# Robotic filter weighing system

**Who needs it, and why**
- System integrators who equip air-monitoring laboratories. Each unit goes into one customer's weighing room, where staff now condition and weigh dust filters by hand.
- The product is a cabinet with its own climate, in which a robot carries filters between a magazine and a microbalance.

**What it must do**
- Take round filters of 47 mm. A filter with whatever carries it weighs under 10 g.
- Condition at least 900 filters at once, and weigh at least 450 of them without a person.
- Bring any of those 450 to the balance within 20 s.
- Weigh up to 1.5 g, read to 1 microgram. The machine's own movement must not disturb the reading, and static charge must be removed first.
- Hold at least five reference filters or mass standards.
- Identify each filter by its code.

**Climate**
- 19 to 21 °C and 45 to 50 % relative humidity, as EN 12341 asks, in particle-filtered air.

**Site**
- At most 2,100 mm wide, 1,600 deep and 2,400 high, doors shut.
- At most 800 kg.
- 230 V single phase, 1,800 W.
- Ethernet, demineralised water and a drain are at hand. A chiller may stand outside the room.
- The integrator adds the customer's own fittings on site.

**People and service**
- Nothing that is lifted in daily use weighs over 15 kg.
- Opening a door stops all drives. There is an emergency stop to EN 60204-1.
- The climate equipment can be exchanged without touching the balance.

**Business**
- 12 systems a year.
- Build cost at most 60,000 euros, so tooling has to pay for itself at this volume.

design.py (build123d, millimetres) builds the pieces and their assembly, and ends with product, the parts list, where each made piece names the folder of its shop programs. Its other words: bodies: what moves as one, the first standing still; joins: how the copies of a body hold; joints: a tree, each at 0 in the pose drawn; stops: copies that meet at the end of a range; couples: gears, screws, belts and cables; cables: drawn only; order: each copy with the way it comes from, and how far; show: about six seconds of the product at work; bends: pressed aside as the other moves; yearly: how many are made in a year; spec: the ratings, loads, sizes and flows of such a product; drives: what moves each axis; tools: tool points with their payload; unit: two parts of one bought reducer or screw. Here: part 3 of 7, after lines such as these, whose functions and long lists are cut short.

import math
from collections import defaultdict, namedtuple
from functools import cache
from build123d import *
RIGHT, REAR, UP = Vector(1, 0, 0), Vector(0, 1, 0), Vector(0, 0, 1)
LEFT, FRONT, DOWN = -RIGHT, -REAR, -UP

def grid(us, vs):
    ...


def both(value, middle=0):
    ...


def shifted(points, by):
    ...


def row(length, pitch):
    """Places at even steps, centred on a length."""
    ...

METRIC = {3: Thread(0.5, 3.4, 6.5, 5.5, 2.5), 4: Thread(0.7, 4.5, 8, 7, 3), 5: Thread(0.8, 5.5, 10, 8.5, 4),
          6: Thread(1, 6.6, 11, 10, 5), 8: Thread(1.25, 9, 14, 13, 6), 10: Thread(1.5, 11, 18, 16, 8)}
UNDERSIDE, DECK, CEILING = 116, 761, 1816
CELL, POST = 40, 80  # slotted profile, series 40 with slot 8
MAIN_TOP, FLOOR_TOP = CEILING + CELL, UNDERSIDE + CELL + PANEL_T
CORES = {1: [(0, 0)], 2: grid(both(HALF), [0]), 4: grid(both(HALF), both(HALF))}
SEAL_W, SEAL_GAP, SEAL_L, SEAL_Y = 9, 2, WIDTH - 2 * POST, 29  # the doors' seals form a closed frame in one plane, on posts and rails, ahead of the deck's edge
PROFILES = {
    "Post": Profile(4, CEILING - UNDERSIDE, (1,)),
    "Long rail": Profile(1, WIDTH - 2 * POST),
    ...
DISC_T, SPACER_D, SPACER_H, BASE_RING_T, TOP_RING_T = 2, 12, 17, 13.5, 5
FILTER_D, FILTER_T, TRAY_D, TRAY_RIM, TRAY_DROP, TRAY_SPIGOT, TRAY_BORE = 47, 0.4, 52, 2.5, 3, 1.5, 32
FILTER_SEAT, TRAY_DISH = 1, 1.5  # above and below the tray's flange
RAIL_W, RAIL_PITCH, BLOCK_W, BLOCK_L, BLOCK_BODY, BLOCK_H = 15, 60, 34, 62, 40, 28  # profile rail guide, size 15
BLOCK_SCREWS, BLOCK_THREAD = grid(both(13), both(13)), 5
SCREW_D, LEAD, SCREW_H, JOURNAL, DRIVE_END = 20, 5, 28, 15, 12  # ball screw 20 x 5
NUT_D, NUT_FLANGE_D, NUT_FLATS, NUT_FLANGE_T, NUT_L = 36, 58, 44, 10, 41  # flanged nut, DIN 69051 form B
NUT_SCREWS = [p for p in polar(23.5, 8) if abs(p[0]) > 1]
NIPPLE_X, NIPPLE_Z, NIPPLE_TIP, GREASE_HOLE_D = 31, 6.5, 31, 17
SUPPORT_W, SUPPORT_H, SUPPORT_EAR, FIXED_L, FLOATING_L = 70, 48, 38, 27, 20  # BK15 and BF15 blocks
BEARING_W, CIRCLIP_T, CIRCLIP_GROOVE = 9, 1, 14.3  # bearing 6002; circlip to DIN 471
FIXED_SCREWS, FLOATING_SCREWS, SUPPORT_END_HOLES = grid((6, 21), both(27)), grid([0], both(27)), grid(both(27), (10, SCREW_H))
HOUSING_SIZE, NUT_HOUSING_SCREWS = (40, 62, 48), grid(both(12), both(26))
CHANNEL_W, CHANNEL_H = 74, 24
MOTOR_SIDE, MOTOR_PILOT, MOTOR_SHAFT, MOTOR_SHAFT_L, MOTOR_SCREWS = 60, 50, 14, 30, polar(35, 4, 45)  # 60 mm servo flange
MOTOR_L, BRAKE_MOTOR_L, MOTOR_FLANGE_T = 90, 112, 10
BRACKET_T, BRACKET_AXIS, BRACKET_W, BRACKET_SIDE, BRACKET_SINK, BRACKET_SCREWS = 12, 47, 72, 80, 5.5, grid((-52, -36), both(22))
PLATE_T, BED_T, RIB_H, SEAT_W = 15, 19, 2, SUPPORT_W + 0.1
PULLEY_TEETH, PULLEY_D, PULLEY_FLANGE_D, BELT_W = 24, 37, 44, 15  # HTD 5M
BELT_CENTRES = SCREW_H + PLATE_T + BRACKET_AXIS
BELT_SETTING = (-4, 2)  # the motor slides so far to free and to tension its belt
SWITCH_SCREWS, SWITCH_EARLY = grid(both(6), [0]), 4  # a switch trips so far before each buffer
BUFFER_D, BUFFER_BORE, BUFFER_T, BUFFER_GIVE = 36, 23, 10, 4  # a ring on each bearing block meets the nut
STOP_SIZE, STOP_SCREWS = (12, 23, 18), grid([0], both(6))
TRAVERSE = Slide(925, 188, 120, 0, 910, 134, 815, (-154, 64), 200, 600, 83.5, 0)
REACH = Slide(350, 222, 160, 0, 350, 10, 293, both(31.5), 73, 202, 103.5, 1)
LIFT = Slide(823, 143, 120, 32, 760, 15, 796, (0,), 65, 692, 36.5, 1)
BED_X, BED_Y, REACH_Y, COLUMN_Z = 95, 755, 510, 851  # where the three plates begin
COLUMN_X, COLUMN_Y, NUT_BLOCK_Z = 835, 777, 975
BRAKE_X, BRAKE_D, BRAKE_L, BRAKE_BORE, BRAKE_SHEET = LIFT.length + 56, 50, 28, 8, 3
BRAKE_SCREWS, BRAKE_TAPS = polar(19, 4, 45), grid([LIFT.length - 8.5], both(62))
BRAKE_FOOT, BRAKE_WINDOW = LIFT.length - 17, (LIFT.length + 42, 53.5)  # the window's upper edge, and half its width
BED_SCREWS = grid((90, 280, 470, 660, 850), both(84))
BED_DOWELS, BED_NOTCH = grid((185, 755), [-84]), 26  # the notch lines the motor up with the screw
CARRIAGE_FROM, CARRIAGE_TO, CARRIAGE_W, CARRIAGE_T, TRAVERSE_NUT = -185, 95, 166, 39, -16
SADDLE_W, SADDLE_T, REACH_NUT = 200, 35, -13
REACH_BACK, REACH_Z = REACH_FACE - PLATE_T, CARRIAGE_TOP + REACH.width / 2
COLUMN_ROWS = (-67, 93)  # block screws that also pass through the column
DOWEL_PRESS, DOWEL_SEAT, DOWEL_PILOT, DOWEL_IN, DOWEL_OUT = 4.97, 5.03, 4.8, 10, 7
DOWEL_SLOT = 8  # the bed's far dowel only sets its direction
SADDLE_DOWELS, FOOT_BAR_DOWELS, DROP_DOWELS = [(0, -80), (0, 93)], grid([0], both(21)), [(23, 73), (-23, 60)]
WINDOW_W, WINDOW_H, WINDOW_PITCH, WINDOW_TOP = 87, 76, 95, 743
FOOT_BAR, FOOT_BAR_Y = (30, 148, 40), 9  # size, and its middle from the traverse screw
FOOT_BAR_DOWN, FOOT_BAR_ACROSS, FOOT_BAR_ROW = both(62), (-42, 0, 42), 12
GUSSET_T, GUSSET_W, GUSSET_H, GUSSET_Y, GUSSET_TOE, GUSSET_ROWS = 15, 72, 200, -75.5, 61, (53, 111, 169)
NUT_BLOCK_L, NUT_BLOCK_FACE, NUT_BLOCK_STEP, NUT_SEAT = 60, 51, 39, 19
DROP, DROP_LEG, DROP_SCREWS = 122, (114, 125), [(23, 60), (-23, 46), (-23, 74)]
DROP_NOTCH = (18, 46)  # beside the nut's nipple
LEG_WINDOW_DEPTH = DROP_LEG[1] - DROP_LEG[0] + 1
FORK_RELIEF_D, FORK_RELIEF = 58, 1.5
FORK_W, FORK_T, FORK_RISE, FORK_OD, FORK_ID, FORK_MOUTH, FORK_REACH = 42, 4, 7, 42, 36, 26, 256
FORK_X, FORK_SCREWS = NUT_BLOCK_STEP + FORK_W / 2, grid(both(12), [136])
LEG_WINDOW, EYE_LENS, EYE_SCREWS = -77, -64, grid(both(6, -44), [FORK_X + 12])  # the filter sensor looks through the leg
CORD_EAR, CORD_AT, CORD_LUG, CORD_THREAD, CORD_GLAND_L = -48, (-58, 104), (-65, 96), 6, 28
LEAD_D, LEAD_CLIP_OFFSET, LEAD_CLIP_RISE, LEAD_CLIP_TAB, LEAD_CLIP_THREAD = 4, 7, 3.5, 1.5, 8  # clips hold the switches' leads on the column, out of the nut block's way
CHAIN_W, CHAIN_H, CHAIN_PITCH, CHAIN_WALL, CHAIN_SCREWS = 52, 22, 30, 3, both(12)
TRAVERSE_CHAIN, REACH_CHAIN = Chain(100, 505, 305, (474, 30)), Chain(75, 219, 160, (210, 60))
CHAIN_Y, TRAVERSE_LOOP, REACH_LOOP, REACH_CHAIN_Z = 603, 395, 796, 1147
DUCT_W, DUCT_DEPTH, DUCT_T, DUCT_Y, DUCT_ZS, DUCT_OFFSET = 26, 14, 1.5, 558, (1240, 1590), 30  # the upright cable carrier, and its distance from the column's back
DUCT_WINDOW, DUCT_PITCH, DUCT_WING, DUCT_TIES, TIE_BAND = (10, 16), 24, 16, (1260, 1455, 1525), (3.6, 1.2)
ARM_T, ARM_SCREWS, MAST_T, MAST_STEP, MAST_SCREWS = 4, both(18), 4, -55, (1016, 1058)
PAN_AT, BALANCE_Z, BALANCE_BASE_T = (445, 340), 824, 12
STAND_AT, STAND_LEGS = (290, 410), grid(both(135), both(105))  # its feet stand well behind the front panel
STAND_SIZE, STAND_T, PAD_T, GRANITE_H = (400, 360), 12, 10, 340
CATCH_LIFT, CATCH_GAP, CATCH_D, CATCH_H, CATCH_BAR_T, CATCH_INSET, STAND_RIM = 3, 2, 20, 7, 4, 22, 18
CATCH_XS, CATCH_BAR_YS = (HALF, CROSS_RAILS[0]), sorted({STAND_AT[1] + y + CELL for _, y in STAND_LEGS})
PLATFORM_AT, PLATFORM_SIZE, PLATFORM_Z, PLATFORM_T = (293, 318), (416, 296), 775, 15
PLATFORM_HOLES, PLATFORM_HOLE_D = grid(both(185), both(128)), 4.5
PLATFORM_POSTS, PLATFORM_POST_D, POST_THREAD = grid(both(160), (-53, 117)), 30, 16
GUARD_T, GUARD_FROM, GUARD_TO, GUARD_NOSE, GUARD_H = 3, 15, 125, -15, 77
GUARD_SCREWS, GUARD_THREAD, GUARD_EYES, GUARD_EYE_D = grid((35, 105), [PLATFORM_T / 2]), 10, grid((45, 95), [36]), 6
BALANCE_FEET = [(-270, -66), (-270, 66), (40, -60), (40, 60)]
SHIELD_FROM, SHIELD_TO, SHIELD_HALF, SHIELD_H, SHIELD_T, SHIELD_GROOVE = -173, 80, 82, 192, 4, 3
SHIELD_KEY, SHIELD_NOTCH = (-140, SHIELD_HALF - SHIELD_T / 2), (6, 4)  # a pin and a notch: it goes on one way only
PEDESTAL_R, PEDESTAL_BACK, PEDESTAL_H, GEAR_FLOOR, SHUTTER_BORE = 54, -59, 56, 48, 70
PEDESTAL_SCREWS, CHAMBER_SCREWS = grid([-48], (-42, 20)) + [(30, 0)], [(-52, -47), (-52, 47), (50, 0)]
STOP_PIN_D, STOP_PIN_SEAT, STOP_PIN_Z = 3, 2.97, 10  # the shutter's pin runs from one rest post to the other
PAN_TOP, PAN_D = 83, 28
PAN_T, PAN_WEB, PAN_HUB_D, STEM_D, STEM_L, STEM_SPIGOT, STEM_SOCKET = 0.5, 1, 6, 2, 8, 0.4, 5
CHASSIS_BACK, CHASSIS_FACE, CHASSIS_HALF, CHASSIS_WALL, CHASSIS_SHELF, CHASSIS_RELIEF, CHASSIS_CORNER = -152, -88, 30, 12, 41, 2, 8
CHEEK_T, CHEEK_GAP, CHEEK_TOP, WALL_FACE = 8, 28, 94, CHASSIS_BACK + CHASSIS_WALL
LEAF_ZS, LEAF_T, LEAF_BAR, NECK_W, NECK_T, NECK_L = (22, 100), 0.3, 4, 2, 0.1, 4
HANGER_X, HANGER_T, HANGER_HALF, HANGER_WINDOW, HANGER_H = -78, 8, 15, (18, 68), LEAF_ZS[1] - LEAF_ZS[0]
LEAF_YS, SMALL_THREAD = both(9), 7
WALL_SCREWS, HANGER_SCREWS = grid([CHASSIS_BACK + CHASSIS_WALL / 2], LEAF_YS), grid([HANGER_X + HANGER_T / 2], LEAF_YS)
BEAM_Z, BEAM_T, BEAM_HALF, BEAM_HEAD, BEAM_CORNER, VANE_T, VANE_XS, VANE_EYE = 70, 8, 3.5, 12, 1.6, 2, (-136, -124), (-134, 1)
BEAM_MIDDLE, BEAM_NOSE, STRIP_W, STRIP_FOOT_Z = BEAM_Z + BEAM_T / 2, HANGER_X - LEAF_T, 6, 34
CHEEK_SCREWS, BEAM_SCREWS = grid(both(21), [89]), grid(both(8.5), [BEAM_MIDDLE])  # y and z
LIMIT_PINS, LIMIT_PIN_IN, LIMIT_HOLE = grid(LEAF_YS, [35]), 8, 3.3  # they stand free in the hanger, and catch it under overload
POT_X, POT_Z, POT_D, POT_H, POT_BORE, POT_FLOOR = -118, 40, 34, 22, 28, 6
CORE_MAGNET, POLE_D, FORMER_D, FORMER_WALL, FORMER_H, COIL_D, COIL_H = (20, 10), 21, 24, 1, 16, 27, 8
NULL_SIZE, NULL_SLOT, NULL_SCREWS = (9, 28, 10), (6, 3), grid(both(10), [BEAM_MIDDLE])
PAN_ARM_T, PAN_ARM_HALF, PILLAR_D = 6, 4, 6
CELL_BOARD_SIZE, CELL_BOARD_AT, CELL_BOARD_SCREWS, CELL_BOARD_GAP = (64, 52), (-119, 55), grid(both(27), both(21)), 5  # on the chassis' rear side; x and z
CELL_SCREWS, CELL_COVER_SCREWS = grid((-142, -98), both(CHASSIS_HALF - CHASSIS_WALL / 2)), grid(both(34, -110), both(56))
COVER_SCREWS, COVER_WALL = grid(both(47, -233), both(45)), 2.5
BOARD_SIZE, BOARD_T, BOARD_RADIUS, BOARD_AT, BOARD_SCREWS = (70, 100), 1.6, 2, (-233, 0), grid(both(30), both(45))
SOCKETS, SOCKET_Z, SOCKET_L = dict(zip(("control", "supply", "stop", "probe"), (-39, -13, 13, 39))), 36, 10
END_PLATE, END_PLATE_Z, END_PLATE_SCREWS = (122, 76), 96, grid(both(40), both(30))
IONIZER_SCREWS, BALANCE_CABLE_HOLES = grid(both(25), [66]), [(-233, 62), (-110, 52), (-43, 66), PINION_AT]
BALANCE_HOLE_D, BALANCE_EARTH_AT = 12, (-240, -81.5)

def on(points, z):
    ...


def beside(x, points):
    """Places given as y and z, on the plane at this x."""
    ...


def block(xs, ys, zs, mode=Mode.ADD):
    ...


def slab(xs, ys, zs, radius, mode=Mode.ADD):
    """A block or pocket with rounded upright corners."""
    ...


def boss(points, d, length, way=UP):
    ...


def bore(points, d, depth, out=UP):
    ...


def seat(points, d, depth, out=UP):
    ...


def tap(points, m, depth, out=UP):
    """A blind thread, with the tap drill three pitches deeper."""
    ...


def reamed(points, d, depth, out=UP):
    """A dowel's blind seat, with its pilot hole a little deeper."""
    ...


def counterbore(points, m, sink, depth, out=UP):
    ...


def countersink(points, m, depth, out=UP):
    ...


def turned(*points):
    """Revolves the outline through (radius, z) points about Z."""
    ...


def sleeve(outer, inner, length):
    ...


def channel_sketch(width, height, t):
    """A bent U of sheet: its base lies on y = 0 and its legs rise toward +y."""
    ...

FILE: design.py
def make_circlip():
    with BuildPart() as clip:
        boss([(0, 0, 0)], 18.2, CIRCLIP_T)
        slab((5, 10), both(4), (0, CIRCLIP_T), 1.5)
        bore([(0, 0, CIRCLIP_T)], CIRCLIP_GROOVE, CIRCLIP_T)
        block((0, 11), both(0.6), (0, CIRCLIP_T), Mode.SUBTRACT)
    return clip.part


@cache
def make_nut_housing():
    """The bore runs along x through the origin; the nut's flange bears on the -x face."""
    length, width, height = HOUSING_SIZE
    with BuildPart() as housing:
        Box(length, width, height)
        seat([(-length / 2, 0, 0)], NUT_D, length, LEFT)
        tap([(-length / 2, y, z) for y, z in NUT_SCREWS], 6, 17, LEFT)
        tap(on(NUT_HOUSING_SCREWS, height / 2), 5, 12)
    return housing.part


def motor_plugs(length):
    """Mouths of the power and the encoder plug, which point toward +y."""
    return [(MOTOR_SIDE / 2 + 14, 52, 14 - length), (MOTOR_SIDE / 2 + 14, 52, 40 - length)]


def servo_motor(length):
    """z = 0 is the flange's face; the encoder is under the rear cap."""
    half = MOTOR_SIDE / 2
    with BuildPart() as motor:
        slab(both(half), both(half), (-length, 0), 4)
        for x, y in grid(both(half), both(half)):
            slab(both(10, x), both(10, y), (-length, -MOTOR_FLANGE_T), 4, Mode.SUBTRACT)
        boss([(0, 0, 0)], MOTOR_PILOT - 0.02, 3)
        boss([(0, 0, -length)], 52, 22, DOWN)
        block((half, half + 26), both(14), (2 - length, 52 - length))
        boss(motor_plugs(length), 21, 40, FRONT)
        bore([(0, 0, 3)], MOTOR_SHAFT + 0.1, 78)
        bore([(0, 0, -14.9)], 30.6, 45.2)
        bore(on(MOTOR_SCREWS, 0), METRIC[5].clear, MOTOR_FLANGE_T)
    return motor.part


def make_servo_motor():
    return servo_motor(MOTOR_L)


def make_brake_motor():
    return servo_motor(BRAKE_MOTOR_L)


@cache
def make_servo_rotor():
    r = MOTOR_SHAFT / 2
    with BuildPart() as rotor:
        turned((0, -74), (r, -74), (r, -60), (15, -60), (15, -15), (r, -15), (r, MOTOR_SHAFT_L - 0.5), (r - 0.5, MOTOR_SHAFT_L), (0, MOTOR_SHAFT_L))
        block((r - 1, r), both(r), (8, MOTOR_SHAFT_L), Mode.SUBTRACT)
    return rotor.part


def make_brake_rotor():
    return make_servo_rotor()


BRACKET_SECTION = [(BRACKET_T, 0), (BRACKET_T, BRACKET_SIDE), (0, BRACKET_SIDE), (0, BRACKET_T), (BRACKET_T - BRACKET_SIDE, BRACKET_T), (BRACKET_T - BRACKET_SIDE, 0)]


def bracket_angle(width):
    """One leg lies on z = 0; the motor's flange bears on x = 0 and its shaft points toward +x."""
    with BuildSketch(Plane.XZ) as side:
        Polygon(*BRACKET_SECTION, align=None)
    extrude(side.sketch, width / 2, both=True)


def make_motor_bracket():
    """As wide as the bearing blocks, and held by its sides in the bed's notch."""
    with BuildPart() as bracket:
        bracket_angle(SUPPORT_W)
        counterbore(on(BRACKET_SCREWS, BRACKET_T), 5, BRACKET_SINK, BRACKET_T)
        bore([(0, 0, BRACKET_AXIS)], MOTOR_PILOT, BRACKET_T, LEFT)
        bore([(0, y, BRACKET_AXIS + z) for y, z in MOTOR_SCREWS], 5, BRACKET_T, LEFT)
    return bracket.part


def belt_slot(y, z, width):
    with BuildSketch(Plane.YZ) as slot:
        with Locations((y, BRACKET_AXIS + z + sum(BELT_SETTING) / 2)):
            SlotCenterToCenter(BELT_SETTING[1] - BELT_SETTING[0], width, rotation=90)
    return slot.sketch


BELT_SLOTS = [(0, 0, MOTOR_PILOT + 0.2)] + [(*p, METRIC[5].clear) for p in MOTOR_SCREWS]


def make_belt_bracket():
    """The motor's pilot and screws slide in slots."""
    with BuildPart() as bracket:
        bracket_angle(BRACKET_W)
        bore(on(BRACKET_SCREWS, BRACKET_T), 5, BRACKET_T)
        for slot in BELT_SLOTS:
            extrude(belt_slot(*slot), BRACKET_T, mode=Mode.SUBTRACT)
    return bracket.part


def pulley(shaft):
    with BuildPart() as wheel:
        boss([(0, 0, 8.5)], PULLEY_D, BELT_W + 2)
        with Locations((0, 0, 8.5)), PolarLocations(PULLEY_D / 2 - 0.4, PULLEY_TEETH):
            Cylinder(1.6, BELT_W + 2, align=(Align.CENTER, Align.CENTER, Align.MIN), mode=Mode.SUBTRACT)
        boss([(0, 0, 0)], 28, 7)
        boss([(0, 0, 7), (0, 0, BELT_W + 10.5)], PULLEY_FLANGE_D, 1.5)
        bore([(0, 0, 30)], shaft, 30)
        bore([(14, 0, 3.5)], 4, 14, RIGHT)
    return wheel.part


def make_motor_pulley():
    return pulley(MOTOR_SHAFT)


def make_screw_pulley():
    return pulley(DRIVE_END)


def make_belt():
    with BuildPart() as belt:
        with BuildSketch():
            SlotCenterToCenter(BELT_CENTRES, PULLEY_D + 3.6)
            SlotCenterToCenter(BELT_CENTRES, PULLEY_D, mode=Mode.SUBTRACT)
        extrude(amount=BELT_W)
    return belt.part


def make_coupling():
    with BuildPart() as coupling:
        turned((DRIVE_END / 2, 0), (14, 0), (14, 13), *((r, 13 + 2 * k + z) for k in range(8) for r, z in ((11, 0.5), (14, 1.5))), (14, 29), (14, 42),
               (MOTOR_SHAFT / 2, 42), (MOTOR_SHAFT / 2, 22), (DRIVE_END / 2, 22))
        bore([(14, 0, 6), (14, 0, 36)], 4, 14, RIGHT)
    return coupling.part


@cache
def make_buffer():
    return sleeve(BUFFER_D, BUFFER_BORE, BUFFER_T)


@cache
def make_stop_block():
    length, width, height = STOP_SIZE
    with BuildPart() as stop:
        block(both(length / 2), both(width / 2), (0, height))
        counterbore(on(STOP_SCREWS, height), 4, 6, height)
    return stop.part


@cache
def make_home_switch():
    with BuildPart() as switch:
        slab(both(11), both(5), (0, 14), 1)
        counterbore(on(SWITCH_SCREWS, 14), 3, 4, 14)
    return switch.part


def make_limit_switch():
    return make_home_switch()


def rail_screws(slide):
    return grid([slide.rail_from + x for x in row(slide.rail_length, RAIL_PITCH)], both(slide.gauge / 2))


def support_screws(slide):
    return shifted(FLOATING_SCREWS, (slide.floating, 0)) + shifted(FIXED_SCREWS, (slide.fixed, 0))


def block_screws(slide):
    return [p for centre in grid(slide.blocks, both(slide.gauge / 2)) for p in shifted(BLOCK_SCREWS, centre)]


def travel_ends(slide, beyond):
    """So far beyond where the outer guide blocks' middles come to."""
    return slide.first + slide.blocks[0] - beyond, slide.first + slide.travel + slide.blocks[-1] + beyond


def switches(slide):
    """One at each end; it sees a guide block's steel body."""
    return grid(travel_ends(slide, BLOCK_BODY / 2 - SWITCH_EARLY), [slide.switch_y])


def ribs(slide, *spans):
    """The slide's datum: the rails bear on their outer flanks, and the bearing blocks fit between them."""
    for span, side in grid(spans, (-1, 1)):
        block(span, (side * SEAT_W / 2, side * (slide.gauge - RAIL_W) / 2), (0, RIB_H))


def slide_threads(slide, thickness):
    """The tapped holes that every slide's plate has."""
    bore(on(rail_screws(slide), 0), 4, thickness)
    bore(on(support_screws(slide), 0), 6, thickness)
    bore(on([p for switch in switches(slide) for p in shifted(SWITCH_SCREWS, switch)], 0), 3, thickness)


def over_nipple(housing):
    """The place in a carriage whose nut housing stands at this x."""
    return [(housing - HOUSING_SIZE[0] / 2 - NIPPLE_Z, -NIPPLE_X)]


def bracket_screws(slide):
    return shifted(BRACKET_SCREWS, (slide.fixed + FIXED_L, 0))


# ---- Traverse
def make_bed():
    with BuildPart() as bed:
        slab((0, TRAVERSE.length), both(TRAVERSE.width / 2), (-BED_T, 0), 3)
        slab(both(BED_NOTCH, TRAVERSE.length), both(SEAT_W / 2), (-BED_T, 0), 6, Mode.SUBTRACT)
        ribs(TRAVERSE, (3, TRAVERSE.length - BED_NOTCH - 3))
        slide_threads(TRAVERSE, BED_T)
        counterbore(on(BED_SCREWS, 0), 6, 7, BED_T)
        bore(on(BED_DOWELS[:1], 0), DOWEL_SEAT, BED_T)
        with BuildSketch():
            with Locations(BED_DOWELS[1]):
                SlotOverall(DOWEL_SLOT, DOWEL_SEAT)
        extrude(amount=-BED_T, mode=Mode.SUBTRACT)
    return bed.part

FOOT_BAR_X = REACH_BACK - FOOT_BAR[0] / 2
CARRIAGE_TAPS = grid([FOOT_BAR_X], [FOOT_BAR_Y + y for y in FOOT_BAR_DOWN]) + [(REACH_BACK - GUSSET_TOE, GUSSET_Y)]
CARRIAGE_DOWELS = shifted(FOOT_BAR_DOWELS, (FOOT_BAR_X, FOOT_BAR_Y))


def make_carriage():
    """x = 0 lies under the column's face, z = 0 on the guide blocks."""
    with BuildPart() as carriage:
        slab((CARRIAGE_FROM, CARRIAGE_TO), both(CARRIAGE_W / 2), (0, CARRIAGE_T), 2)
        block((CARRIAGE_FROM, CARRIAGE_TO), both(CHANNEL_W / 2), (0, CHANNEL_H), Mode.SUBTRACT)
        slab((5, 60), both(30), (0, CARRIAGE_T), 6, Mode.SUBTRACT)
        counterbore(on(block_screws(TRAVERSE), CARRIAGE_T), 4, CARRIAGE_T - 30.5, CARRIAGE_T)
        counterbore(on(shifted(NUT_HOUSING_SCREWS, (TRAVERSE_NUT, 0)), CARRIAGE_T), 5, 5.5, CARRIAGE_T)
        bore(on(over_nipple(TRAVERSE_NUT), CARRIAGE_T), GREASE_HOLE_D, CARRIAGE_T)
        tap(on(CARRIAGE_TAPS, CARRIAGE_T), 6, 15)
        reamed(on(CARRIAGE_DOWELS, CARRIAGE_T), DOWEL_PRESS, DOWEL_IN)
    return carriage.part


# ---- Reach
PLATE_Y0 = BED_Y - REACH_Y  # the traverse screw, along the reach plate
FOOT_BAR_SCREWS = grid([PLATE_Y0 + FOOT_BAR_Y + y for y in FOOT_BAR_ACROSS], [FOOT_BAR_ROW - REACH.width / 2])
GUSSET_SCREWS = grid([PLATE_Y0 + GUSSET_Y], [z - REACH.width / 2 for z in GUSSET_ROWS])
CHAIN_SHELF_Z = DECK + 2 * TRAVERSE_CHAIN.radius
SHELF_SCREWS = grid(both(15, CHAIN_Y - REACH_Y), [CHAIN_SHELF_Z - 25 - REACH_Z])
MAST_Y = REACH_LOOP - REACH_CHAIN.second + 15
MAST_TAPS = grid([MAST_Y - REACH_Y], [z - REACH_Z for z in MAST_SCREWS])


def make_reach_plate():
    with BuildPart() as plate:
        slab((0, REACH.length), both(REACH.width / 2), (-PLATE_T, 0), 2)
        slab(both(28, REACH.length), both(30), (-PLATE_T, 0), 6, Mode.SUBTRACT)
        ribs(REACH, (3, REACH.length - 3))
        slab((34, 255), both(44), (-2, RIB_H), 8, Mode.SUBTRACT)
        slide_threads(REACH, PLATE_T)
        bore(on(SHELF_SCREWS + MAST_TAPS, RIB_H), 5, PLATE_T + RIB_H)
        counterbore(on(bracket_screws(REACH), 0), 5, 5, PLATE_T)
        counterbore(on(FOOT_BAR_SCREWS + GUSSET_SCREWS, RIB_H), 6, 8 + RIB_H, PLATE_T + RIB_H)
    return plate.part


def make_foot_bar():
    width, length, height = FOOT_BAR
    with BuildPart() as bar:
        block(both(width / 2), both(length / 2), (0, height))
        counterbore(on(grid([0], FOOT_BAR_DOWN), height), 6, 7, height)
        tap([(width / 2, y, FOOT_BAR_ROW) for y in FOOT_BAR_ACROSS], 6, 15, RIGHT)
        reamed(on(FOOT_BAR_DOWELS, 0), DOWEL_SEAT, DOWEL_OUT, DOWN)
    return bar.part


def make_gusset():
    """Lies flat: the edge x = 0 bears on the reach plate, the edge y = 0 on the carriage."""
    with BuildPart() as gusset:
        with BuildSketch() as side:
            Polygon((0, 0), (0, GUSSET_H), (-24, GUSSET_H), (-48, 90), (-48, 18), (-GUSSET_W, 18), (-GUSSET_W, 0), align=None)
            fillet(side.vertices().sort_by_distance((-48, 18))[0], 6)
        extrude(amount=GUSSET_T / 2, both=True)
        tap([(0, y, 0) for y in GUSSET_ROWS], 6, 15, RIGHT)
        bore([(-GUSSET_TOE, 18, 0)], METRIC[6].clear, 18, REAR)
    return gusset.part


def make_saddle():
    """x = 0 lies behind the column's middle, z = 0 on the guide blocks."""
    with BuildPart() as saddle:
        slab(both(LIFT.width / 2), both(SADDLE_W / 2), (0, SADDLE_T), 2)
        block(both(LIFT.width), both(CHANNEL_W / 2), (0, CHANNEL_H), Mode.SUBTRACT)
        slab((22, 56), both(24), (0, SADDLE_T), 6, Mode.SUBTRACT)
        bore(on([p for p in block_screws(REACH) if p[1] in COLUMN_ROWS], SADDLE_T), METRIC[4].clear, SADDLE_T)
        counterbore(on([p for p in block_screws(REACH) if p[1] not in COLUMN_ROWS], SADDLE_T), 4, 4.5, SADDLE_T)
        counterbore(on(shifted(NUT_HOUSING_SCREWS, (REACH_NUT, 0)), SADDLE_T), 5, 5.5, SADDLE_T)
        bore(on(over_nipple(REACH_NUT), SADDLE_T), GREASE_HOLE_D, SADDLE_T)
        reamed(on(SADDLE_DOWELS, SADDLE_T), DOWEL_PRESS, DOWEL_IN)
    return saddle.part


# ---- Lift: x runs up, y toward the front
def on_column(points):
    """Places on the saddle, as the column sees them."""
    return [(REACH_Z + y - COLUMN_Z, -x) for x, y in points]


COLUMN_SCREWS = on_column([p for p in block_screws(REACH) if p[1] in COLUMN_ROWS])
LIFT_STOPS = grid(travel_ends(LIFT, BLOCK_L / 2 + BUFFER_GIVE + STOP_SIZE[0] / 2), both(LIFT.gauge / 2))  # behind the buffers' stroke; they keep the guide blocks on the rails
ARM_TAPS = grid([REACH_CHAIN_Z - COLUMN_Z + z for z in ARM_SCREWS], [LIFT.gauge / 2])
DUCT_TAPS = grid((442, 562), [LIFT.gauge / 2])
EDGE_CLIPS = [(x, LIFT.width / 2, 4 - PLATE_T) for x in (38, 188, 338)]  # for the lower switch's lead
BACK_CLIPS = [(WINDOW_TOP - (WINDOW_PITCH + WINDOW_H) / 2 - k * WINDOW_PITCH, LIFT.switch_y - LEAD_CLIP_OFFSET, -PLATE_T) for k in (2, 0)]  # for the upper one's


def make_column():
    windows = [(WINDOW_TOP - WINDOW_H - k * WINDOW_PITCH, WINDOW_TOP - k * WINDOW_PITCH) for k in range(5)] + [(212, 268), (72, 188)]
    (low, _), (high, _) = switches(LIFT)
    with BuildPart() as column:
        slab((0, LIFT.length), both(LIFT.width / 2), (-PLATE_T, 0), 2)
        ribs(LIFT, (3, LIFT_STOPS[0][0] - 8), (low + 13, high - 13), (LIFT_STOPS[-1][0] + 8, LIFT.length - 3))
        for span in windows:
            slab(span, both(WINDOW_W / 2), (-PLATE_T, RIB_H), 8, Mode.SUBTRACT)
        bore(on(on_column(over_nipple(REACH_NUT)), RIB_H), GREASE_HOLE_D, PLATE_T + RIB_H)
        slide_threads(LIFT, PLATE_T)
        bore(BACK_CLIPS, 3, PLATE_T, DOWN)
        tap(EDGE_CLIPS, 3, LEAD_CLIP_THREAD, REAR)
        bore(on([p for stop in LIFT_STOPS for p in shifted(STOP_SCREWS, stop)] + ARM_TAPS + DUCT_TAPS + BRAKE_TAPS, 0), 4, PLATE_T)
        counterbore(on(bracket_screws(LIFT), 0), 5, 5, PLATE_T)
        counterbore(on(COLUMN_SCREWS, RIB_H), 4, 4.5 + RIB_H, PLATE_T + RIB_H)
        bore(on(on_column(SADDLE_DOWELS), 0), DOWEL_SEAT, PLATE_T)
    return column.part


def make_brake_bracket():
    """Bent sheet, in the column's frame: two legs on its face, and a flange over the screw."""
    t, half, top, (bar, gap) = BRAKE_SHEET, LIFT.width / 2, SCREW_H + BRAKE_D / 2, BRAKE_WINDOW
    with BuildPart() as bracket:
        with BuildSketch(Plane.XZ):
            with BuildLine():
                FilletPolyline((BRAKE_FOOT, t / 2), (BRAKE_X - t / 2, t / 2), (BRAKE_X - t / 2, top), radius=2 * t)
            trace(line_width=t)
        extrude(amount=half, both=True)
        with BuildSketch(Plane.YZ):
            Polygon((-half, 0), (half, 0), (half, 9), (BRAKE_D / 2, top), (-BRAKE_D / 2, top), (-half, 9), align=None)
        extrude(amount=BRAKE_X + 10, both=True, mode=Mode.INTERSECT)
        slab((BRAKE_FOOT - 10, bar), both(gap), (0, t), 6, Mode.SUBTRACT)
        bore(on(BRAKE_TAPS, t), METRIC[4].clear, t)
        bore([(BRAKE_X, 0, SCREW_H)], 20, t, RIGHT)
        bore([(BRAKE_X, y, SCREW_H + z) for y, z in BRAKE_SCREWS], METRIC[4].clear, t, RIGHT)
    return bracket.part


def make_screw_brake():
    """z = 0 is the face that bears on the bracket."""
    with BuildPart() as brake:
        turned((13.1, 0), (BRAKE_D / 2, 0), (BRAKE_D / 2, BRAKE_L), (13.1, BRAKE_L))
        bore(on(BRAKE_SCREWS, 0), 4, 8, DOWN)
    return brake.part


def make_screw_brake_hub():
    r = BRAKE_BORE / 2
    with BuildPart() as hub:
        turned((r, 0.5), (13, 0.5), (13, BRAKE_L - 0.5), (r + 5, BRAKE_L - 0.5), (r + 5, BRAKE_L + 8), (r, BRAKE_L + 8))
        bore([(r + 5, 0, BRAKE_L + 4)], 4, r + 5, RIGHT)
    return hub.part


def make_nut_block():
    """x = 0 at its middle height, z = 0 on the column's face."""
    half, cheek, step = NUT_BLOCK_L / 2, 30, 35
    with BuildPart() as carrier:
        block(both(half), (-82, step), (BLOCK_H, NUT_BLOCK_FACE))
        block(both(half), (step, 79), (BLOCK_H, NUT_BLOCK_STEP))
        block(both(half), both(cheek), (5, BLOCK_H))
        block((NUT_SEAT, half), both(step), (0, NUT_BLOCK_FACE), Mode.SUBTRACT)
        seat([(NUT_SEAT, 0, SCREW_H)], NUT_D, NUT_L + 1, RIGHT)
        bore([(NUT_SEAT, 0, SCREW_H)], BUFFER_BORE, NUT_BLOCK_L, RIGHT)
        tap([(NUT_SEAT, y, SCREW_H + z) for y, z in NUT_SCREWS], 6, 17, RIGHT)
        counterbore(on(shifted(BLOCK_SCREWS, (0, -LIFT.gauge / 2)), NUT_BLOCK_FACE), 4, 7.5, NUT_BLOCK_FACE - BLOCK_H)
        counterbore(on(shifted(BLOCK_SCREWS, (0, LIFT.gauge / 2)), NUT_BLOCK_STEP), 4, 5.5, NUT_BLOCK_STEP - BLOCK_H)
        bore(on(DROP_SCREWS, NUT_BLOCK_STEP), 4, NUT_BLOCK_STEP - BLOCK_H)
        bore(on(DROP_DOWELS, NUT_BLOCK_STEP), DOWEL_PRESS, NUT_BLOCK_STEP - BLOCK_H)
    return carrier.part


def leg_window():
    with BuildSketch(Plane.XZ.offset(-DROP_LEG[1])) as window:
        with Locations((LEG_WINDOW, FORK_X)):
            RectangleRounded(36, 26, 8)
    return window.sketch


def make_drop_bracket():
    """In the nut block's frame: a plate with three windows, a leg with a fourth, and a foot for the fork."""
    top, shoulder, hem, edge, (inner, outer) = NUT_BLOCK_L / 2, -17, -54, 35.5, DROP_LEG
    (notch_x, notch_y), (lug_x, lug_y) = DROP_NOTCH, CORD_LUG
    with BuildPart() as bracket:
        with BuildSketch(Plane.XY.offset(NUT_BLOCK_STEP)) as side:
            Polygon((notch_x, edge), DROP_NOTCH, (top, notch_y), (top, 86), (shoulder, 86), (shoulder, outer), (-DROP, outer), (-DROP, inner), (lug_x, inner), CORD_LUG, (hem, lug_y), (hem, edge), align=None)
            fillet([side.vertices().sort_by_distance((*p, NUT_BLOCK_STEP))[0] for p in (DROP_NOTCH, (shoulder, 86), (lug_x, inner), (hem, lug_y))], 4)
        extrude(amount=NUT_BLOCK_FACE - NUT_BLOCK_STEP)
        with BuildSketch(Plane.XY.offset(NUT_BLOCK_STEP)) as leg:
            Polygon((-DROP, inner), (shoulder, inner), (shoulder, outer), (8 - DROP, outer), (8 - DROP, outer + 20), (-DROP, outer + 20), align=None)
            fillet(leg.vertices().sort_by_distance((8 - DROP, outer))[0], 8.5)
        extrude(amount=FORK_W)
        for xs, ys in (((-11, 11), (50, 70)), ((-47, -30), (50, 70)), ((-47, -30), (84, 104))):
            slab(xs, ys, (NUT_BLOCK_STEP, NUT_BLOCK_FACE), 6, Mode.SUBTRACT)
        extrude(leg_window(), LEG_WINDOW_DEPTH, mode=Mode.SUBTRACT)
        bore(on([CORD_AT], NUT_BLOCK_FACE), 8, NUT_BLOCK_FACE - NUT_BLOCK_STEP)
        counterbore(on(DROP_SCREWS, NUT_BLOCK_FACE), 4, 4.5, NUT_BLOCK_FACE - NUT_BLOCK_STEP)
        reamed(on(DROP_DOWELS, NUT_BLOCK_STEP), DOWEL_SEAT, DOWEL_OUT, DOWN)
        bore([(-DROP, y, FORK_X + z) for z, y in FORK_SCREWS], 4, 8, LEFT)
        bore([(x, outer, z) for x, z in EYE_SCREWS], 3, outer - inner, REAR)
    return bracket.part


def make_fork():
    """The open ring stands at the origin, and the blade runs toward +y."""
    with BuildPart() as fork:
        with BuildSketch() as blade:
            Circle(FORK_OD / 2)
            Rectangle(FORK_MOUTH, 40, align=(Align.CENTER, Align.MIN))
            with Locations((0, 30)):
                Rectangle(FORK_W, FORK_REACH - DROP_LEG[0] - 30, align=(Align.CENTER, Align.MIN))
            fillet(blade.vertices().filter_by(lambda v: abs(abs(v.X) - FORK_MOUTH / 2) < 0.01), 4)
        extrude(amount=FORK_T)
        bore([(0, 0, FORK_T)], FORK_RELIEF_D, FORK_RELIEF)
        boss([(0, 0, 0)], FORK_OD, FORK_RISE)
        seat([(0, 0, FORK_RISE)], FORK_ID, FORK_RISE)
        block(both(FORK_MOUTH / 2), (-FORK_OD, 0), (0, FORK_RISE), Mode.SUBTRACT)
        countersink([(x, FORK_REACH - y, 0) for x, y in FORK_SCREWS], 4, FORK_T, DOWN)
    return fork.part


# ---- Drag chains and what carries them
def chain_run(length):
    """The links that stay straight, from the end bracket at x = 0 toward -x; y = 0 is their middle."""
    inside, links = CHAIN_W - 2 * CHAIN_WALL, range(CHAIN_PITCH, length, CHAIN_PITCH)
    with BuildPart() as run:
        block((-length, 0), both(CHAIN_H / 2), both(CHAIN_W / 2))
        block((-length, 0), both(CHAIN_H / 2), both(inside / 2), Mode.SUBTRACT)
        block((2 - CHAIN_PITCH, 0), (-CHAIN_H / 2, 3 - CHAIN_H / 2), both(inside / 2))
        countersink([(-CHAIN_PITCH / 2, 3 - CHAIN_H / 2, z) for z in CHAIN_SCREWS], 4, 3, REAR)
        if links:
            with Locations(*((-x - CHAIN_PITCH / 2, y) for x, y in grid(links, both(CHAIN_H / 2 - 1)))):
                Box(13, 2, inside)
            with Locations(*((-x, 0, z) for x, z in grid(links, both(CHAIN_W / 2)))):
                Box(1.5, CHAIN_H, 2, mode=Mode.SUBTRACT)
    return run.part


def make_traverse_chain():
    return chain_run(TRAVERSE_CHAIN.straight[0])


def make_traverse_chain_end():
    return chain_run(TRAVERSE_CHAIN.straight[1])


def make_reach_chain():
    return chain_run(REACH_CHAIN.straight[0])


def make_reach_chain_end():
    return chain_run(REACH_CHAIN.straight[1])


SHELF_T, SHELF_REACH = 4, COLUMN_X + REACH_BACK - (TRAVERSE_LOOP + TRAVERSE_CHAIN.second - 15)


def make_chain_shelf():
    """A bent angle: its back bears on x = 0, and the chain lies on z = 0."""
    with BuildPart() as shelf:
        with BuildSketch(Plane.XZ):
            with BuildLine():
                FilletPolyline((-SHELF_T / 2, -40), (-SHELF_T / 2, -SHELF_T / 2), (-SHELF_REACH - 13, -SHELF_T / 2), radius=2 * SHELF_T)
            trace(line_width=SHELF_T)
        extrude(amount=CHAIN_W / 2, both=True)
        bore([(-SHELF_REACH, y, 0) for y in CHAIN_SCREWS], 4, SHELF_T)
        bore([(0, x + REACH_Y - CHAIN_Y, y + REACH_Z - CHAIN_SHELF_Z) for x, y in SHELF_SCREWS], METRIC[5].clear, SHELF_T, RIGHT)
    return shelf.part


MAST_REACH = 2 * REACH_CHAIN.radius + ARM_T + PLATE_T + REACH_BACK


def make_chain_mast():
    """A cranked strap: its foot lies on z = 0, and x = 0 is the chain's middle height."""
    low, high = MAST_T / 2, MAST_REACH - MAST_T / 2
    with BuildPart() as mast:
        with BuildSketch(Plane.XZ):
            with BuildLine():
                FilletPolyline((MAST_SCREWS[0] - REACH_CHAIN_Z - 12, low), (MAST_STEP, low), (MAST_STEP, high), (CHAIN_W / 2, high), radius=2 * MAST_T)
            trace(line_width=MAST_T)
        extrude(amount=17, both=True)
        bore([(x, 0, MAST_REACH) for x in CHAIN_SCREWS], 4, MAST_T)
        bore([(z - REACH_CHAIN_Z, 0, MAST_T) for z in MAST_SCREWS], METRIC[5].clear, MAST_T)
    return mast.part


ARM_CHAIN_Y = COLUMN_Y - (REACH_LOOP - REACH_CHAIN.first + 15)


def make_chain_arm():
    """Lies flat, in the column's frame; x = 0 is the chain's middle height, and the cord's ear stands up toward -x."""
    half, root, ear, (near, far) = CHAIN_W / 2, LIFT.gauge / 2 - 12, CORD_EAR - 12, both(14, ARM_CHAIN_Y)
    with BuildPart() as arm:
        with BuildSketch() as outline:
            Polygon((-half, root), (half, root), (half, far), (ear, far), (ear, near), (-half, near), align=None)
            fillet(outline.vertices(), 6)
        extrude(amount=ARM_T)
        bore([(CORD_EAR, ARM_CHAIN_Y, ARM_T)], 8, ARM_T)
        countersink([(x, LIFT.gauge / 2, ARM_T) for x in ARM_SCREWS], 4, ARM_T)
        bore([(x, ARM_CHAIN_Y, ARM_T) for x in CHAIN_SCREWS], 4, ARM_T)
    return arm.part


EYE_SIZE, EYE_TAB = (30, 20, 11), 3


def make_filter_sensor():
    """In the nut block's frame, behind the leg. Its beam falls on the filter on the fork, or passes the empty ring into the tower."""
    (height, depth, width), face = EYE_SIZE, DROP_LEG[0]
    lens, target = Vector(EYE_LENS, face - 2, FORK_X), Vector(FORK_RISE - FORK_T - DROP + TRAY_DROP + FILTER_SEAT, FORK_REACH, FORK_X)
    with BuildPart() as sensor:
        block(both(height / 2, EYE_LENS + 10.5), (face - depth, face), both(width / 2, FORK_X))
        block((EYE_SCREWS[0][0] - 5, EYE_SCREWS[1][0] + 5), (face - EYE_TAB, face), (FORK_X, EYE_SCREWS[0][1] + 5))
        boss([lens], 6, 4, target - lens)
        bore([(x, face, z) for x, z in EYE_SCREWS], METRIC[3].clear, EYE_TAB, REAR)
    return sensor.part


DUCT_SCREWS = [(COLUMN_Z + z - DUCT_ZS[0], COLUMN_Y - y - DUCT_Y) for z, y in DUCT_TAPS]  # along the carrier, and behind its face


def make_cable_carrier():
    """A channel with a row of windows. It lies on its face, with y up; one flange goes on as a wing to the column."""
    (low, reach), (high, _), length, side = *DUCT_SCREWS, DUCT_ZS[1] - DUCT_ZS[0], (DUCT_W - DUCT_T) / 2
    with BuildPart() as carrier:
        extrude(Plane.XZ * channel_sketch(DUCT_W, DUCT_DEPTH, DUCT_T), -length)
        with BuildSketch(Plane.YZ.offset(-side)) as wing:
            Polygon((low - DUCT_WING, DUCT_DEPTH), (high + DUCT_WING, DUCT_DEPTH), (high + DUCT_WING, reach + DUCT_WING), (low - DUCT_WING, reach + DUCT_WING), align=None)
            fillet(wing.vertices().group_by(Axis.Y)[-1], 8)
            with Locations(((low + high) / 2, (DUCT_DEPTH + reach) / 2)):
                RectangleRounded(high - low - DUCT_WING, reach - DUCT_DEPTH - 2 * DUCT_WING, 8, mode=Mode.SUBTRACT)
        extrude(amount=DUCT_T / 2, both=True)
        with BuildSketch():
            with Locations(*grid([0], row(length - DUCT_PITCH, DUCT_PITCH))), Locations((0, DUCT_PITCH / 2)):
                RectangleRounded(*DUCT_WINDOW, 2)
        extrude(amount=DUCT_T, mode=Mode.SUBTRACT)
        bore(beside(-DUCT_W / 2, DUCT_SCREWS), METRIC[4].clear, DUCT_T, LEFT)
    return carrier.part


def make_carrier_spacer():
    return sleeve(SPACER_D, METRIC[4].clear, DUCT_OFFSET)


def make_cable_tie():
    """Drawn shut round the carrier, whose open back it closes."""
    width, t = TIE_BAND
    with BuildPart() as tie:
        slab(both(DUCT_W / 2 + t), (-t, DUCT_DEPTH + t), (0, width), t)
        block(both(DUCT_W / 2), (0, DUCT_DEPTH), (0, width), Mode.SUBTRACT)
        block(both(3), (DUCT_DEPTH, DUCT_DEPTH + 5), (-1, width + 1))
    return tie.part


def make_lead_clip():
    """The lead runs along x, beside the screw."""
    with BuildPart() as clip:
        block(both(4), (-LEAD_CLIP_OFFSET, 4), (0, LEAD_CLIP_TAB))
        block(both(4), both(LEAD_CLIP_RISE, -LEAD_CLIP_OFFSET), (0, 2 * LEAD_CLIP_RISE))
        fillet(clip.edges().filter_by(Axis.X).group_by(Axis.Z)[-1], 3)
        bore([(4, -LEAD_CLIP_OFFSET, LEAD_CLIP_RISE)], LEAD_D, 8, RIGHT)
        bore([(0, 0, LEAD_CLIP_TAB)], METRIC[3].clear, LEAD_CLIP_TAB)
    return clip.part


# ---- Balance platform
GRANITE_Z = UNDERSIDE + PROFILES["Stand leg"].length + STAND_T + PAD_T
POST_H = PLATFORM_Z - GRANITE_Z - GRANITE_H
GRANITE_INSERTS = shifted(PLATFORM_POSTS, (PLATFORM_AT[0] - STAND_AT[0], PLATFORM_AT[1] - STAND_AT[1]))
STAND_SCREWS = [p for leg in STAND_LEGS for p in shifted(CORES[4], leg)]
STAND_PADS = grid(both(165), [0]) + grid([0], both(145))
STONE_STOPS = grid(both(STAND_SIZE[0] / 2 + CATCH_GAP + SPACER_D / 2), both(120)) + grid(both(140), both(STAND_SIZE[1] / 2 + CATCH_GAP + SPACER_D / 2))
CATCH_BAR_END, CATCH_BAR_L, CATCH_BAR_Z = CATCH_XS[1] + 16, CATCH_XS[1] - CATCH_XS[0] + 32, FLOOR_TOP + CATCH_H + CATCH_LIFT
CATCH_BAR_HOLES, CATCH_HOLE_D = [(0, CATCH_INSET, CATCH_BAR_END - x) for x in CATCH_XS], METRIC[6].head + 2 * CATCH_GAP
CATCH_BAR_SCREWS = [(24, 0, CATCH_BAR_END - STAND_AT[0] - x) for x in sorted({x for x, _ in STAND_SCREWS})]
FOOT_H = BALANCE_Z - BALANCE_BASE_T - PLATFORM_Z - PLATFORM_T + 1
PLATFORM_CUPS = shifted(BALANCE_FEET, (PAN_AT[0] - PLATFORM_AT[0], PAN_AT[1] - PLATFORM_AT[1]))
GUARD_TAPS = beside(-PLATFORM_SIZE[0] / 2, shifted(GUARD_SCREWS, (-PLATFORM_SIZE[1] / 2, 0)))


def make_stand_plate():
    with BuildPart() as plate:
        slab(*(both(size / 2 + STAND_RIM) for size in STAND_SIZE), (0, STAND_T), 10)
        bore(on(STAND_SCREWS, STAND_T), 10, STAND_T)
        bore(on(STONE_STOPS, STAND_T), 5, STAND_T)
    return plate.part


def make_catch_bar():
    """A steel angle along z: one leg lies on the stand's legs at y = 0, the other over the catches at x = 0."""
    with BuildPart() as bar:
        block((0, CELL), (0, CATCH_BAR_T), (0, CATCH_BAR_L))
        block((0, CATCH_BAR_T), (0, CELL), (0, CATCH_BAR_L))
        bore(CATCH_BAR_HOLES, CATCH_HOLE_D, CATCH_BAR_T, LEFT)
        bore(CATCH_BAR_SCREWS, METRIC[6].clear, CATCH_BAR_T, FRONT)
    return bar.part


def make_catch():
    """Its screw's head stands in the bar's hole."""
    return sleeve(CATCH_D, METRIC[6].clear, CATCH_H)


@cache
def make_damping_pad():
    with BuildPart() as pad:
        slab(both(30), both(30), (0, PAD_T), 4)
    return pad.part


def make_granite():
    with BuildPart() as stone:
        block(*(both(size / 2) for size in STAND_SIZE), (0, GRANITE_H))
        chamfer(stone.edges(), 3)
        bore(on(GRANITE_INSERTS, GRANITE_H), 10, 24)
    return stone.part


@cache
def make_platform_post():
    r = PLATFORM_POST_D / 2
    with BuildPart() as post:
        turned((0, -18), (4, -18), (5, -17), (5, -3), (3.9, -3), (3.9, 0), (r, 0), (r, POST_H), (0, POST_H))
        tap([(0, 0, POST_H)], 8, POST_THREAD)
    return post.part


def make_platform():
    with BuildPart() as plate:
        with BuildSketch() as outline:
            Rectangle(*PLATFORM_SIZE)
            chamfer(outline.vertices(), 15)
        extrude(amount=PLATFORM_T)
        counterbore(on(PLATFORM_POSTS, PLATFORM_T), 8, 8.5, PLATFORM_T)
        bore(on(PLATFORM_CUPS, PLATFORM_T), 21, 1)
        bore(on(PLATFORM_HOLES, PLATFORM_T), PLATFORM_HOLE_D, PLATFORM_T)
        tap(GUARD_TAPS, 4, GUARD_THREAD, LEFT)
    return plate.part


def make_lead_guard():
    """Its front edge leans forward, over the platform's corner."""
    with BuildPart() as guard:
        with BuildSketch() as outline:
            Polygon((GUARD_FROM, 0), (GUARD_TO, 0), (GUARD_TO, GUARD_H), (GUARD_NOSE, GUARD_H), (GUARD_FROM, PLATFORM_T), align=None)
            fillet(outline.vertices(), 3)
        extrude(amount=GUARD_T)
        bore(on(GUARD_SCREWS, GUARD_T), METRIC[4].clear, GUARD_T)
        bore(on(GUARD_EYES, GUARD_T), GUARD_EYE_D, GUARD_T)
    return guard.part


@cache
def make_balance_foot():
    with BuildPart() as foot:
        turned((0, 0), (10, 0), (10, 3), (6, 5), (6, FOOT_H - 7), (15, FOOT_H - 7), (15, FOOT_H), (4, FOOT_H), (4, FOOT_H + 9), (0, FOOT_H + 9))
    return foot.part


# ---- Balance
COVER_END, COVER_FROM, COVER_TO, COVER_HALF, COVER_H = -330, -290, SHIELD_FROM - 3, 75, 174
CELL_COVER, CELL_COVER_HALF, CELL_COVER_H = (-160, PEDESTAL_BACK - SEAL_GAP), 66, 166
SOCKET_PLACES, END_PLATE_TAPS = [(COVER_FROM, y, SOCKET_Z) for y in SOCKETS.values()], [(COVER_END, y, END_PLATE_Z + z) for y, z in END_PLATE_SCREWS]


def make_balance_base():
    with BuildPart() as base:
        slab((COVER_FROM - 5, SHIELD_TO + 6), both(SHIELD_HALF + 6), (-BALANCE_BASE_T, 0), 10)
        with BuildSketch():
            with Locations(((SHIELD_FROM + SHIELD_TO) / 2, 0)):
                RectangleRounded(SHIELD_TO - SHIELD_FROM + 2, 2 * SHIELD_HALF + 2, 3)
                Rectangle(SHIELD_TO - SHIELD_FROM - 2 * SHIELD_T - 2, 2 * (SHIELD_HALF - SHIELD_T - 1), mode=Mode.SUBTRACT)
        extrude(amount=-SHIELD_GROOVE, mode=Mode.SUBTRACT)
        bore(on(BALANCE_FEET, 0), 8, BALANCE_BASE_T)
        bore(on(BALANCE_CABLE_HOLES[:1], 0), 18, BALANCE_BASE_T)
        bore(on(BALANCE_CABLE_HOLES[1:], 0), BALANCE_HOLE_D, BALANCE_BASE_T)
        bore(on([SHIELD_KEY], 0), STOP_PIN_SEAT, BALANCE_BASE_T)
        bore(on([BALANCE_EARTH_AT], 0), 5, BALANCE_BASE_T)
        bore(on(shifted(BOARD_SCREWS, BOARD_AT), 0), 3, BALANCE_BASE_T)
        counterbore(on(PEDESTAL_SCREWS + CELL_SCREWS + IONIZER_SCREWS, -BALANCE_BASE_T), 4, 4.5, BALANCE_BASE_T, DOWN)
        counterbore(on(COVER_SCREWS + CELL_COVER_SCREWS, -BALANCE_BASE_T), 3, 3.5, BALANCE_BASE_T, DOWN)
    return base.part


CELL_BOARD_TAPS = [(CELL_BOARD_AT[0] + x, CHASSIS_HALF, CELL_BOARD_AT[1] + z) for x, z in CELL_BOARD_SCREWS]


def make_cell_chassis():
    """A shelf on two legs. The wall at its back takes the guide leaves, and the two cheeks at its front the pivot leaf."""
    (low, high), between = LEAF_ZS, both(CHASSIS_HALF - CHASSIS_WALL)
    with BuildPart() as chassis:
        block((CHASSIS_BACK, CHASSIS_FACE), both(CHASSIS_HALF), (0, CHASSIS_SHELF))
        block((CHASSIS_BACK, WALL_FACE), both(CHASSIS_HALF), (0, high))
        for side in (-1, 1):
            block((CHASSIS_FACE - CHEEK_T, CHASSIS_FACE), (side * CHEEK_GAP / 2, side * CHASSIS_HALF), (0, CHEEK_TOP))
        block((CHASSIS_BACK, CHASSIS_FACE), between, (0, low), Mode.SUBTRACT)
        slab((WALL_FACE - CHASSIS_RELIEF, CHASSIS_FACE + CHASSIS_CORNER), between, (0, low + CHASSIS_RELIEF), CHASSIS_CORNER, Mode.SUBTRACT)
        bore([(POT_X, 0, CHASSIS_SHELF)], POT_D + 0.1, CHASSIS_SHELF - POT_Z)
        counterbore([(POT_X, 0, low + CHASSIS_RELIEF)], 4, 4.5, CHASSIS_SHELF, DOWN)
        tap(on(CELL_SCREWS, 0), 4, 12, DOWN)
        tap(on(WALL_SCREWS, low), 3, SMALL_THREAD, DOWN)
        tap(on(WALL_SCREWS, high), 3, SMALL_THREAD)
        tap(CELL_BOARD_TAPS, 3, SMALL_THREAD, REAR)
        bore(beside(CHASSIS_FACE, CHEEK_SCREWS), 3, CHEEK_T, RIGHT)
        bore(beside(CHASSIS_FACE, LIMIT_PINS), STOP_PIN_SEAT, LIMIT_PIN_IN, RIGHT)
        bore(beside(CHASSIS_FACE, LIMIT_PINS), 2.8, LIMIT_PIN_IN + 2, RIGHT)
        bore(beside(CHASSIS_BACK, NULL_SCREWS), METRIC[3].clear, CHASSIS_WALL, LEFT)
    return chassis.part


def make_hanger():
    """Lies on the face that takes the coupling strip, with x up from its foot."""
    flat = lambda points: [(z - LEAF_ZS[0], y, HANGER_T) for y, z in points]
    with BuildPart() as hanger:
        block((0, HANGER_H), both(HANGER_HALF), (0, HANGER_T))
        slab(HANGER_WINDOW, LEAF_YS, (0, HANGER_T), 4, Mode.SUBTRACT)
        bore(flat([(0, STRIP_FOOT_Z)]), 3, HANGER_T)
        bore(flat(LIMIT_PINS), LIMIT_HOLE, HANGER_T)
        for x, out in ((0, LEFT), (HANGER_H, RIGHT)):
            tap([(x, y, HANGER_T / 2) for y in LEAF_YS], 3, SMALL_THREAD, out)
    return hanger.part


GUIDE_NECKS = [(WALL_FACE + 1, WALL_FACE + 1 + NECK_L), (HANGER_X - 1 - NECK_L, HANGER_X - 1)]
PIVOT_NECKS = [(BEAM_Z + BEAM_T + 1, BEAM_Z + BEAM_T + 1 + NECK_L)]
STRIP_NECKS = [(LEAF_ZS[0] + HANGER_WINDOW[0] + 2, LEAF_ZS[0] + HANGER_WINDOW[0] + 2 + NECK_L), (BEAM_Z - 2 - NECK_L, BEAM_Z - 2)]


def flexure(outline, screws, necks):
    """Spring foil that runs along x; it is ground thin across its necks, and bends there."""
    with BuildPart() as leaf:
        extrude(outline, LEAF_T)
        bore(on(screws, LEAF_T), 3.2, LEAF_T)
        for span in necks:
            block(span, both(CHASSIS_HALF), (NECK_T, LEAF_T), Mode.SUBTRACT)
    return leaf.part


def make_guide_leaf():
    with BuildSketch() as outline:
        with Locations((CHASSIS_BACK, 0)):
            RectangleRounded(HANGER_X + HANGER_T - CHASSIS_BACK, 2 * HANGER_HALF, 1, align=(Align.MIN, Align.CENTER))
        with Locations((WALL_FACE, 0)):
            RectangleRounded(HANGER_X - WALL_FACE, 2 * (HANGER_HALF - LEAF_BAR), 1, align=(Align.MIN, Align.CENTER), mode=Mode.SUBTRACT)
    return flexure(outline.sketch, WALL_SCREWS + HANGER_SCREWS, GUIDE_NECKS)


def make_pivot_leaf():
    """A bar across the cheeks, from which the beam hangs on two straps; x is the height."""
    (width, top), bar = CHEEK_SCREWS[1], 2 * (CHEEK_TOP - CHEEK_SCREWS[1][1])
    with BuildSketch() as outline:
        with Locations((top, 0)):
            RectangleRounded(bar, 2 * width + bar, 1)
        with Locations(*((z, y) for y, z in BEAM_SCREWS)):
            RectangleRounded(BEAM_T, STRIP_W, 1)
            Rectangle(top - BEAM_MIDDLE, NECK_W, align=(Align.MIN, Align.CENTER))
    return flexure(outline.sketch, [(z, y) for y, z in CHEEK_SCREWS + BEAM_SCREWS], PIVOT_NECKS)

def make_coupling_strip():
    """x is the height."""
    ends = grid((STRIP_FOOT_Z, BEAM_MIDDLE), [0])
    with BuildSketch() as outline:
        with Locations(*ends):
            RectangleRounded(BEAM_T, STRIP_W, 1)
        with Locations(ends[0]):
            Rectangle(BEAM_MIDDLE - STRIP_FOOT_Z, NECK_W, align=(Align.MIN, Align.CENTER))
    return flexure(outline.sketch, ends, STRIP_NECKS)


def make_cell_beam():
    """From its nose: the head that hangs on the pivot leaf, the shank that carries the coil, and the vane, whose eye the null sensor watches."""
    head, (tip, root) = CHASSIS_FACE - CHEEK_T, VANE_XS
    half = [(BEAM_NOSE, BEAM_HALF), (CHASSIS_FACE, BEAM_HALF), (CHASSIS_FACE, BEAM_HEAD), (head, BEAM_HEAD), (head, BEAM_HALF), (root, BEAM_HALF), (root, VANE_T / 2), (tip, VANE_T / 2)]
    with BuildPart() as beam:
        with BuildSketch() as outline:
            Polygon(*half, *((x, -y) for x, y in half[::-1]), align=None)
            fillet([outline.vertices().sort_by_distance((x, side * y, 0))[0] for x, y in (half[1], half[4], half[6]) for side in (-1, 1)], BEAM_CORNER)
        extrude(amount=BEAM_T)
        bore([(POT_X, 0, BEAM_T)], METRIC[3].clear, BEAM_T)
        bore([(CHASSIS_FACE, y, BEAM_T / 2) for y, _ in BEAM_SCREWS], 3, CHEEK_T, RIGHT)
        tap([(BEAM_NOSE, 0, BEAM_T / 2)], 3, SMALL_THREAD, RIGHT)
        bore([(VANE_EYE[0], VANE_T / 2, BEAM_T / 2)], VANE_EYE[1], VANE_T, REAR)
    return beam.part


def make_magnet_pot():
    with BuildPart() as pot:
        turned((2, 0), (POT_D / 2, 0), (POT_D / 2, POT_H), (POT_BORE / 2, POT_H), (POT_BORE / 2, POT_FLOOR), (2, POT_FLOOR))
    return pot.part


def make_core_magnet():
    with BuildPart() as magnet:
        boss([(0, 0, 0)], *CORE_MAGNET)
    return magnet.part


POLE_T = POT_H - POT_FLOOR - CORE_MAGNET[1]


def make_pole_plate():
    with BuildPart() as plate:
        boss([(0, 0, 0)], POLE_D, POLE_T)
    return plate.part


FORMER_SKIRT = FORMER_H - 5


def make_coil_former():
    """A cup with its mouth down, and a tapped hub on top."""
    r, hole = FORMER_D / 2, 1.5
    with BuildPart() as former:
        turned((r - FORMER_WALL, 0), (r, 0), (r, FORMER_SKIRT + 2), (4, FORMER_SKIRT + 2), (4, FORMER_H), (hole, FORMER_H), (hole, FORMER_SKIRT), (r - FORMER_WALL, FORMER_SKIRT))
    return former.part


def make_force_coil():
    return sleeve(COIL_D, FORMER_D + 0.1, COIL_H)


def make_null_sensor():
    """Its back lies on x = 0, and its light crosses the slot at z = 0."""
    depth, width, height = NULL_SIZE
    with BuildPart() as sensor:
        block((0, depth), both(width / 2), both(height / 2))
        block((depth - NULL_SLOT[0], depth), both(NULL_SLOT[1] / 2), both(height / 2), Mode.SUBTRACT)
        bore([(depth, y, 0) for y, _ in NULL_SCREWS], 3, depth, RIGHT)
    return sensor.part


def make_pan_arm():
    """Its head lies under the hanger, and it runs through the tunnel to the pan's axis."""
    front = HANGER_X + HANGER_T
    with BuildPart() as arm:
        with BuildSketch() as outline:
            with Locations((HANGER_X, 0)):
                Rectangle(HANGER_T, 2 * HANGER_HALF, align=(Align.MIN, Align.CENTER))
                Rectangle(-HANGER_X, 2 * PAN_ARM_HALF, align=(Align.MIN, Align.CENTER))
            Circle(PAN_ARM_HALF)
            fillet([outline.vertices().sort_by_distance((front, y, 0))[0] for y in both(PAN_ARM_HALF)], 4)
        extrude(amount=PAN_ARM_T)
        bore(on(HANGER_SCREWS + [(0, 0)], PAN_ARM_T), METRIC[3].clear, PAN_ARM_T)
    return arm.part


PILLAR_Z = LEAF_ZS[0] - LEAF_T
PILLAR_L, PILLAR_SOCKET = PAN_TOP - STEM_L + STEM_SOCKET - PILLAR_Z, STEM_D + 0.05


def make_pan_pillar():
    """The pan's stem stands in the socket at its top."""
    with BuildPart() as pillar:
        boss([(0, 0, 0)], PILLAR_D, PILLAR_L)
        bore([(0, 0, PILLAR_L)], PILLAR_SOCKET, STEM_SOCKET)
        tap([(0, 0, 0)], 3, SMALL_THREAD + 1, DOWN)
    return pillar.part


def circuit_board(size, screws):
    with BuildPart() as board:
        slab(*(both(side / 2) for side in size), (0, BOARD_T), BOARD_RADIUS)
        bore(on(screws, BOARD_T), 3.2, BOARD_T)
    return board.part


def make_cell_board():
    return circuit_board(CELL_BOARD_SIZE, CELL_BOARD_SCREWS)


def make_board_spacer():
    return sleeve(6, 3.2, CELL_BOARD_GAP)


def screw_bosses(points):
    boss(on(points, 0), 12 + 2 * COVER_WALL, 20)
    bore(on(points, 0), 2.3, 16, DOWN)
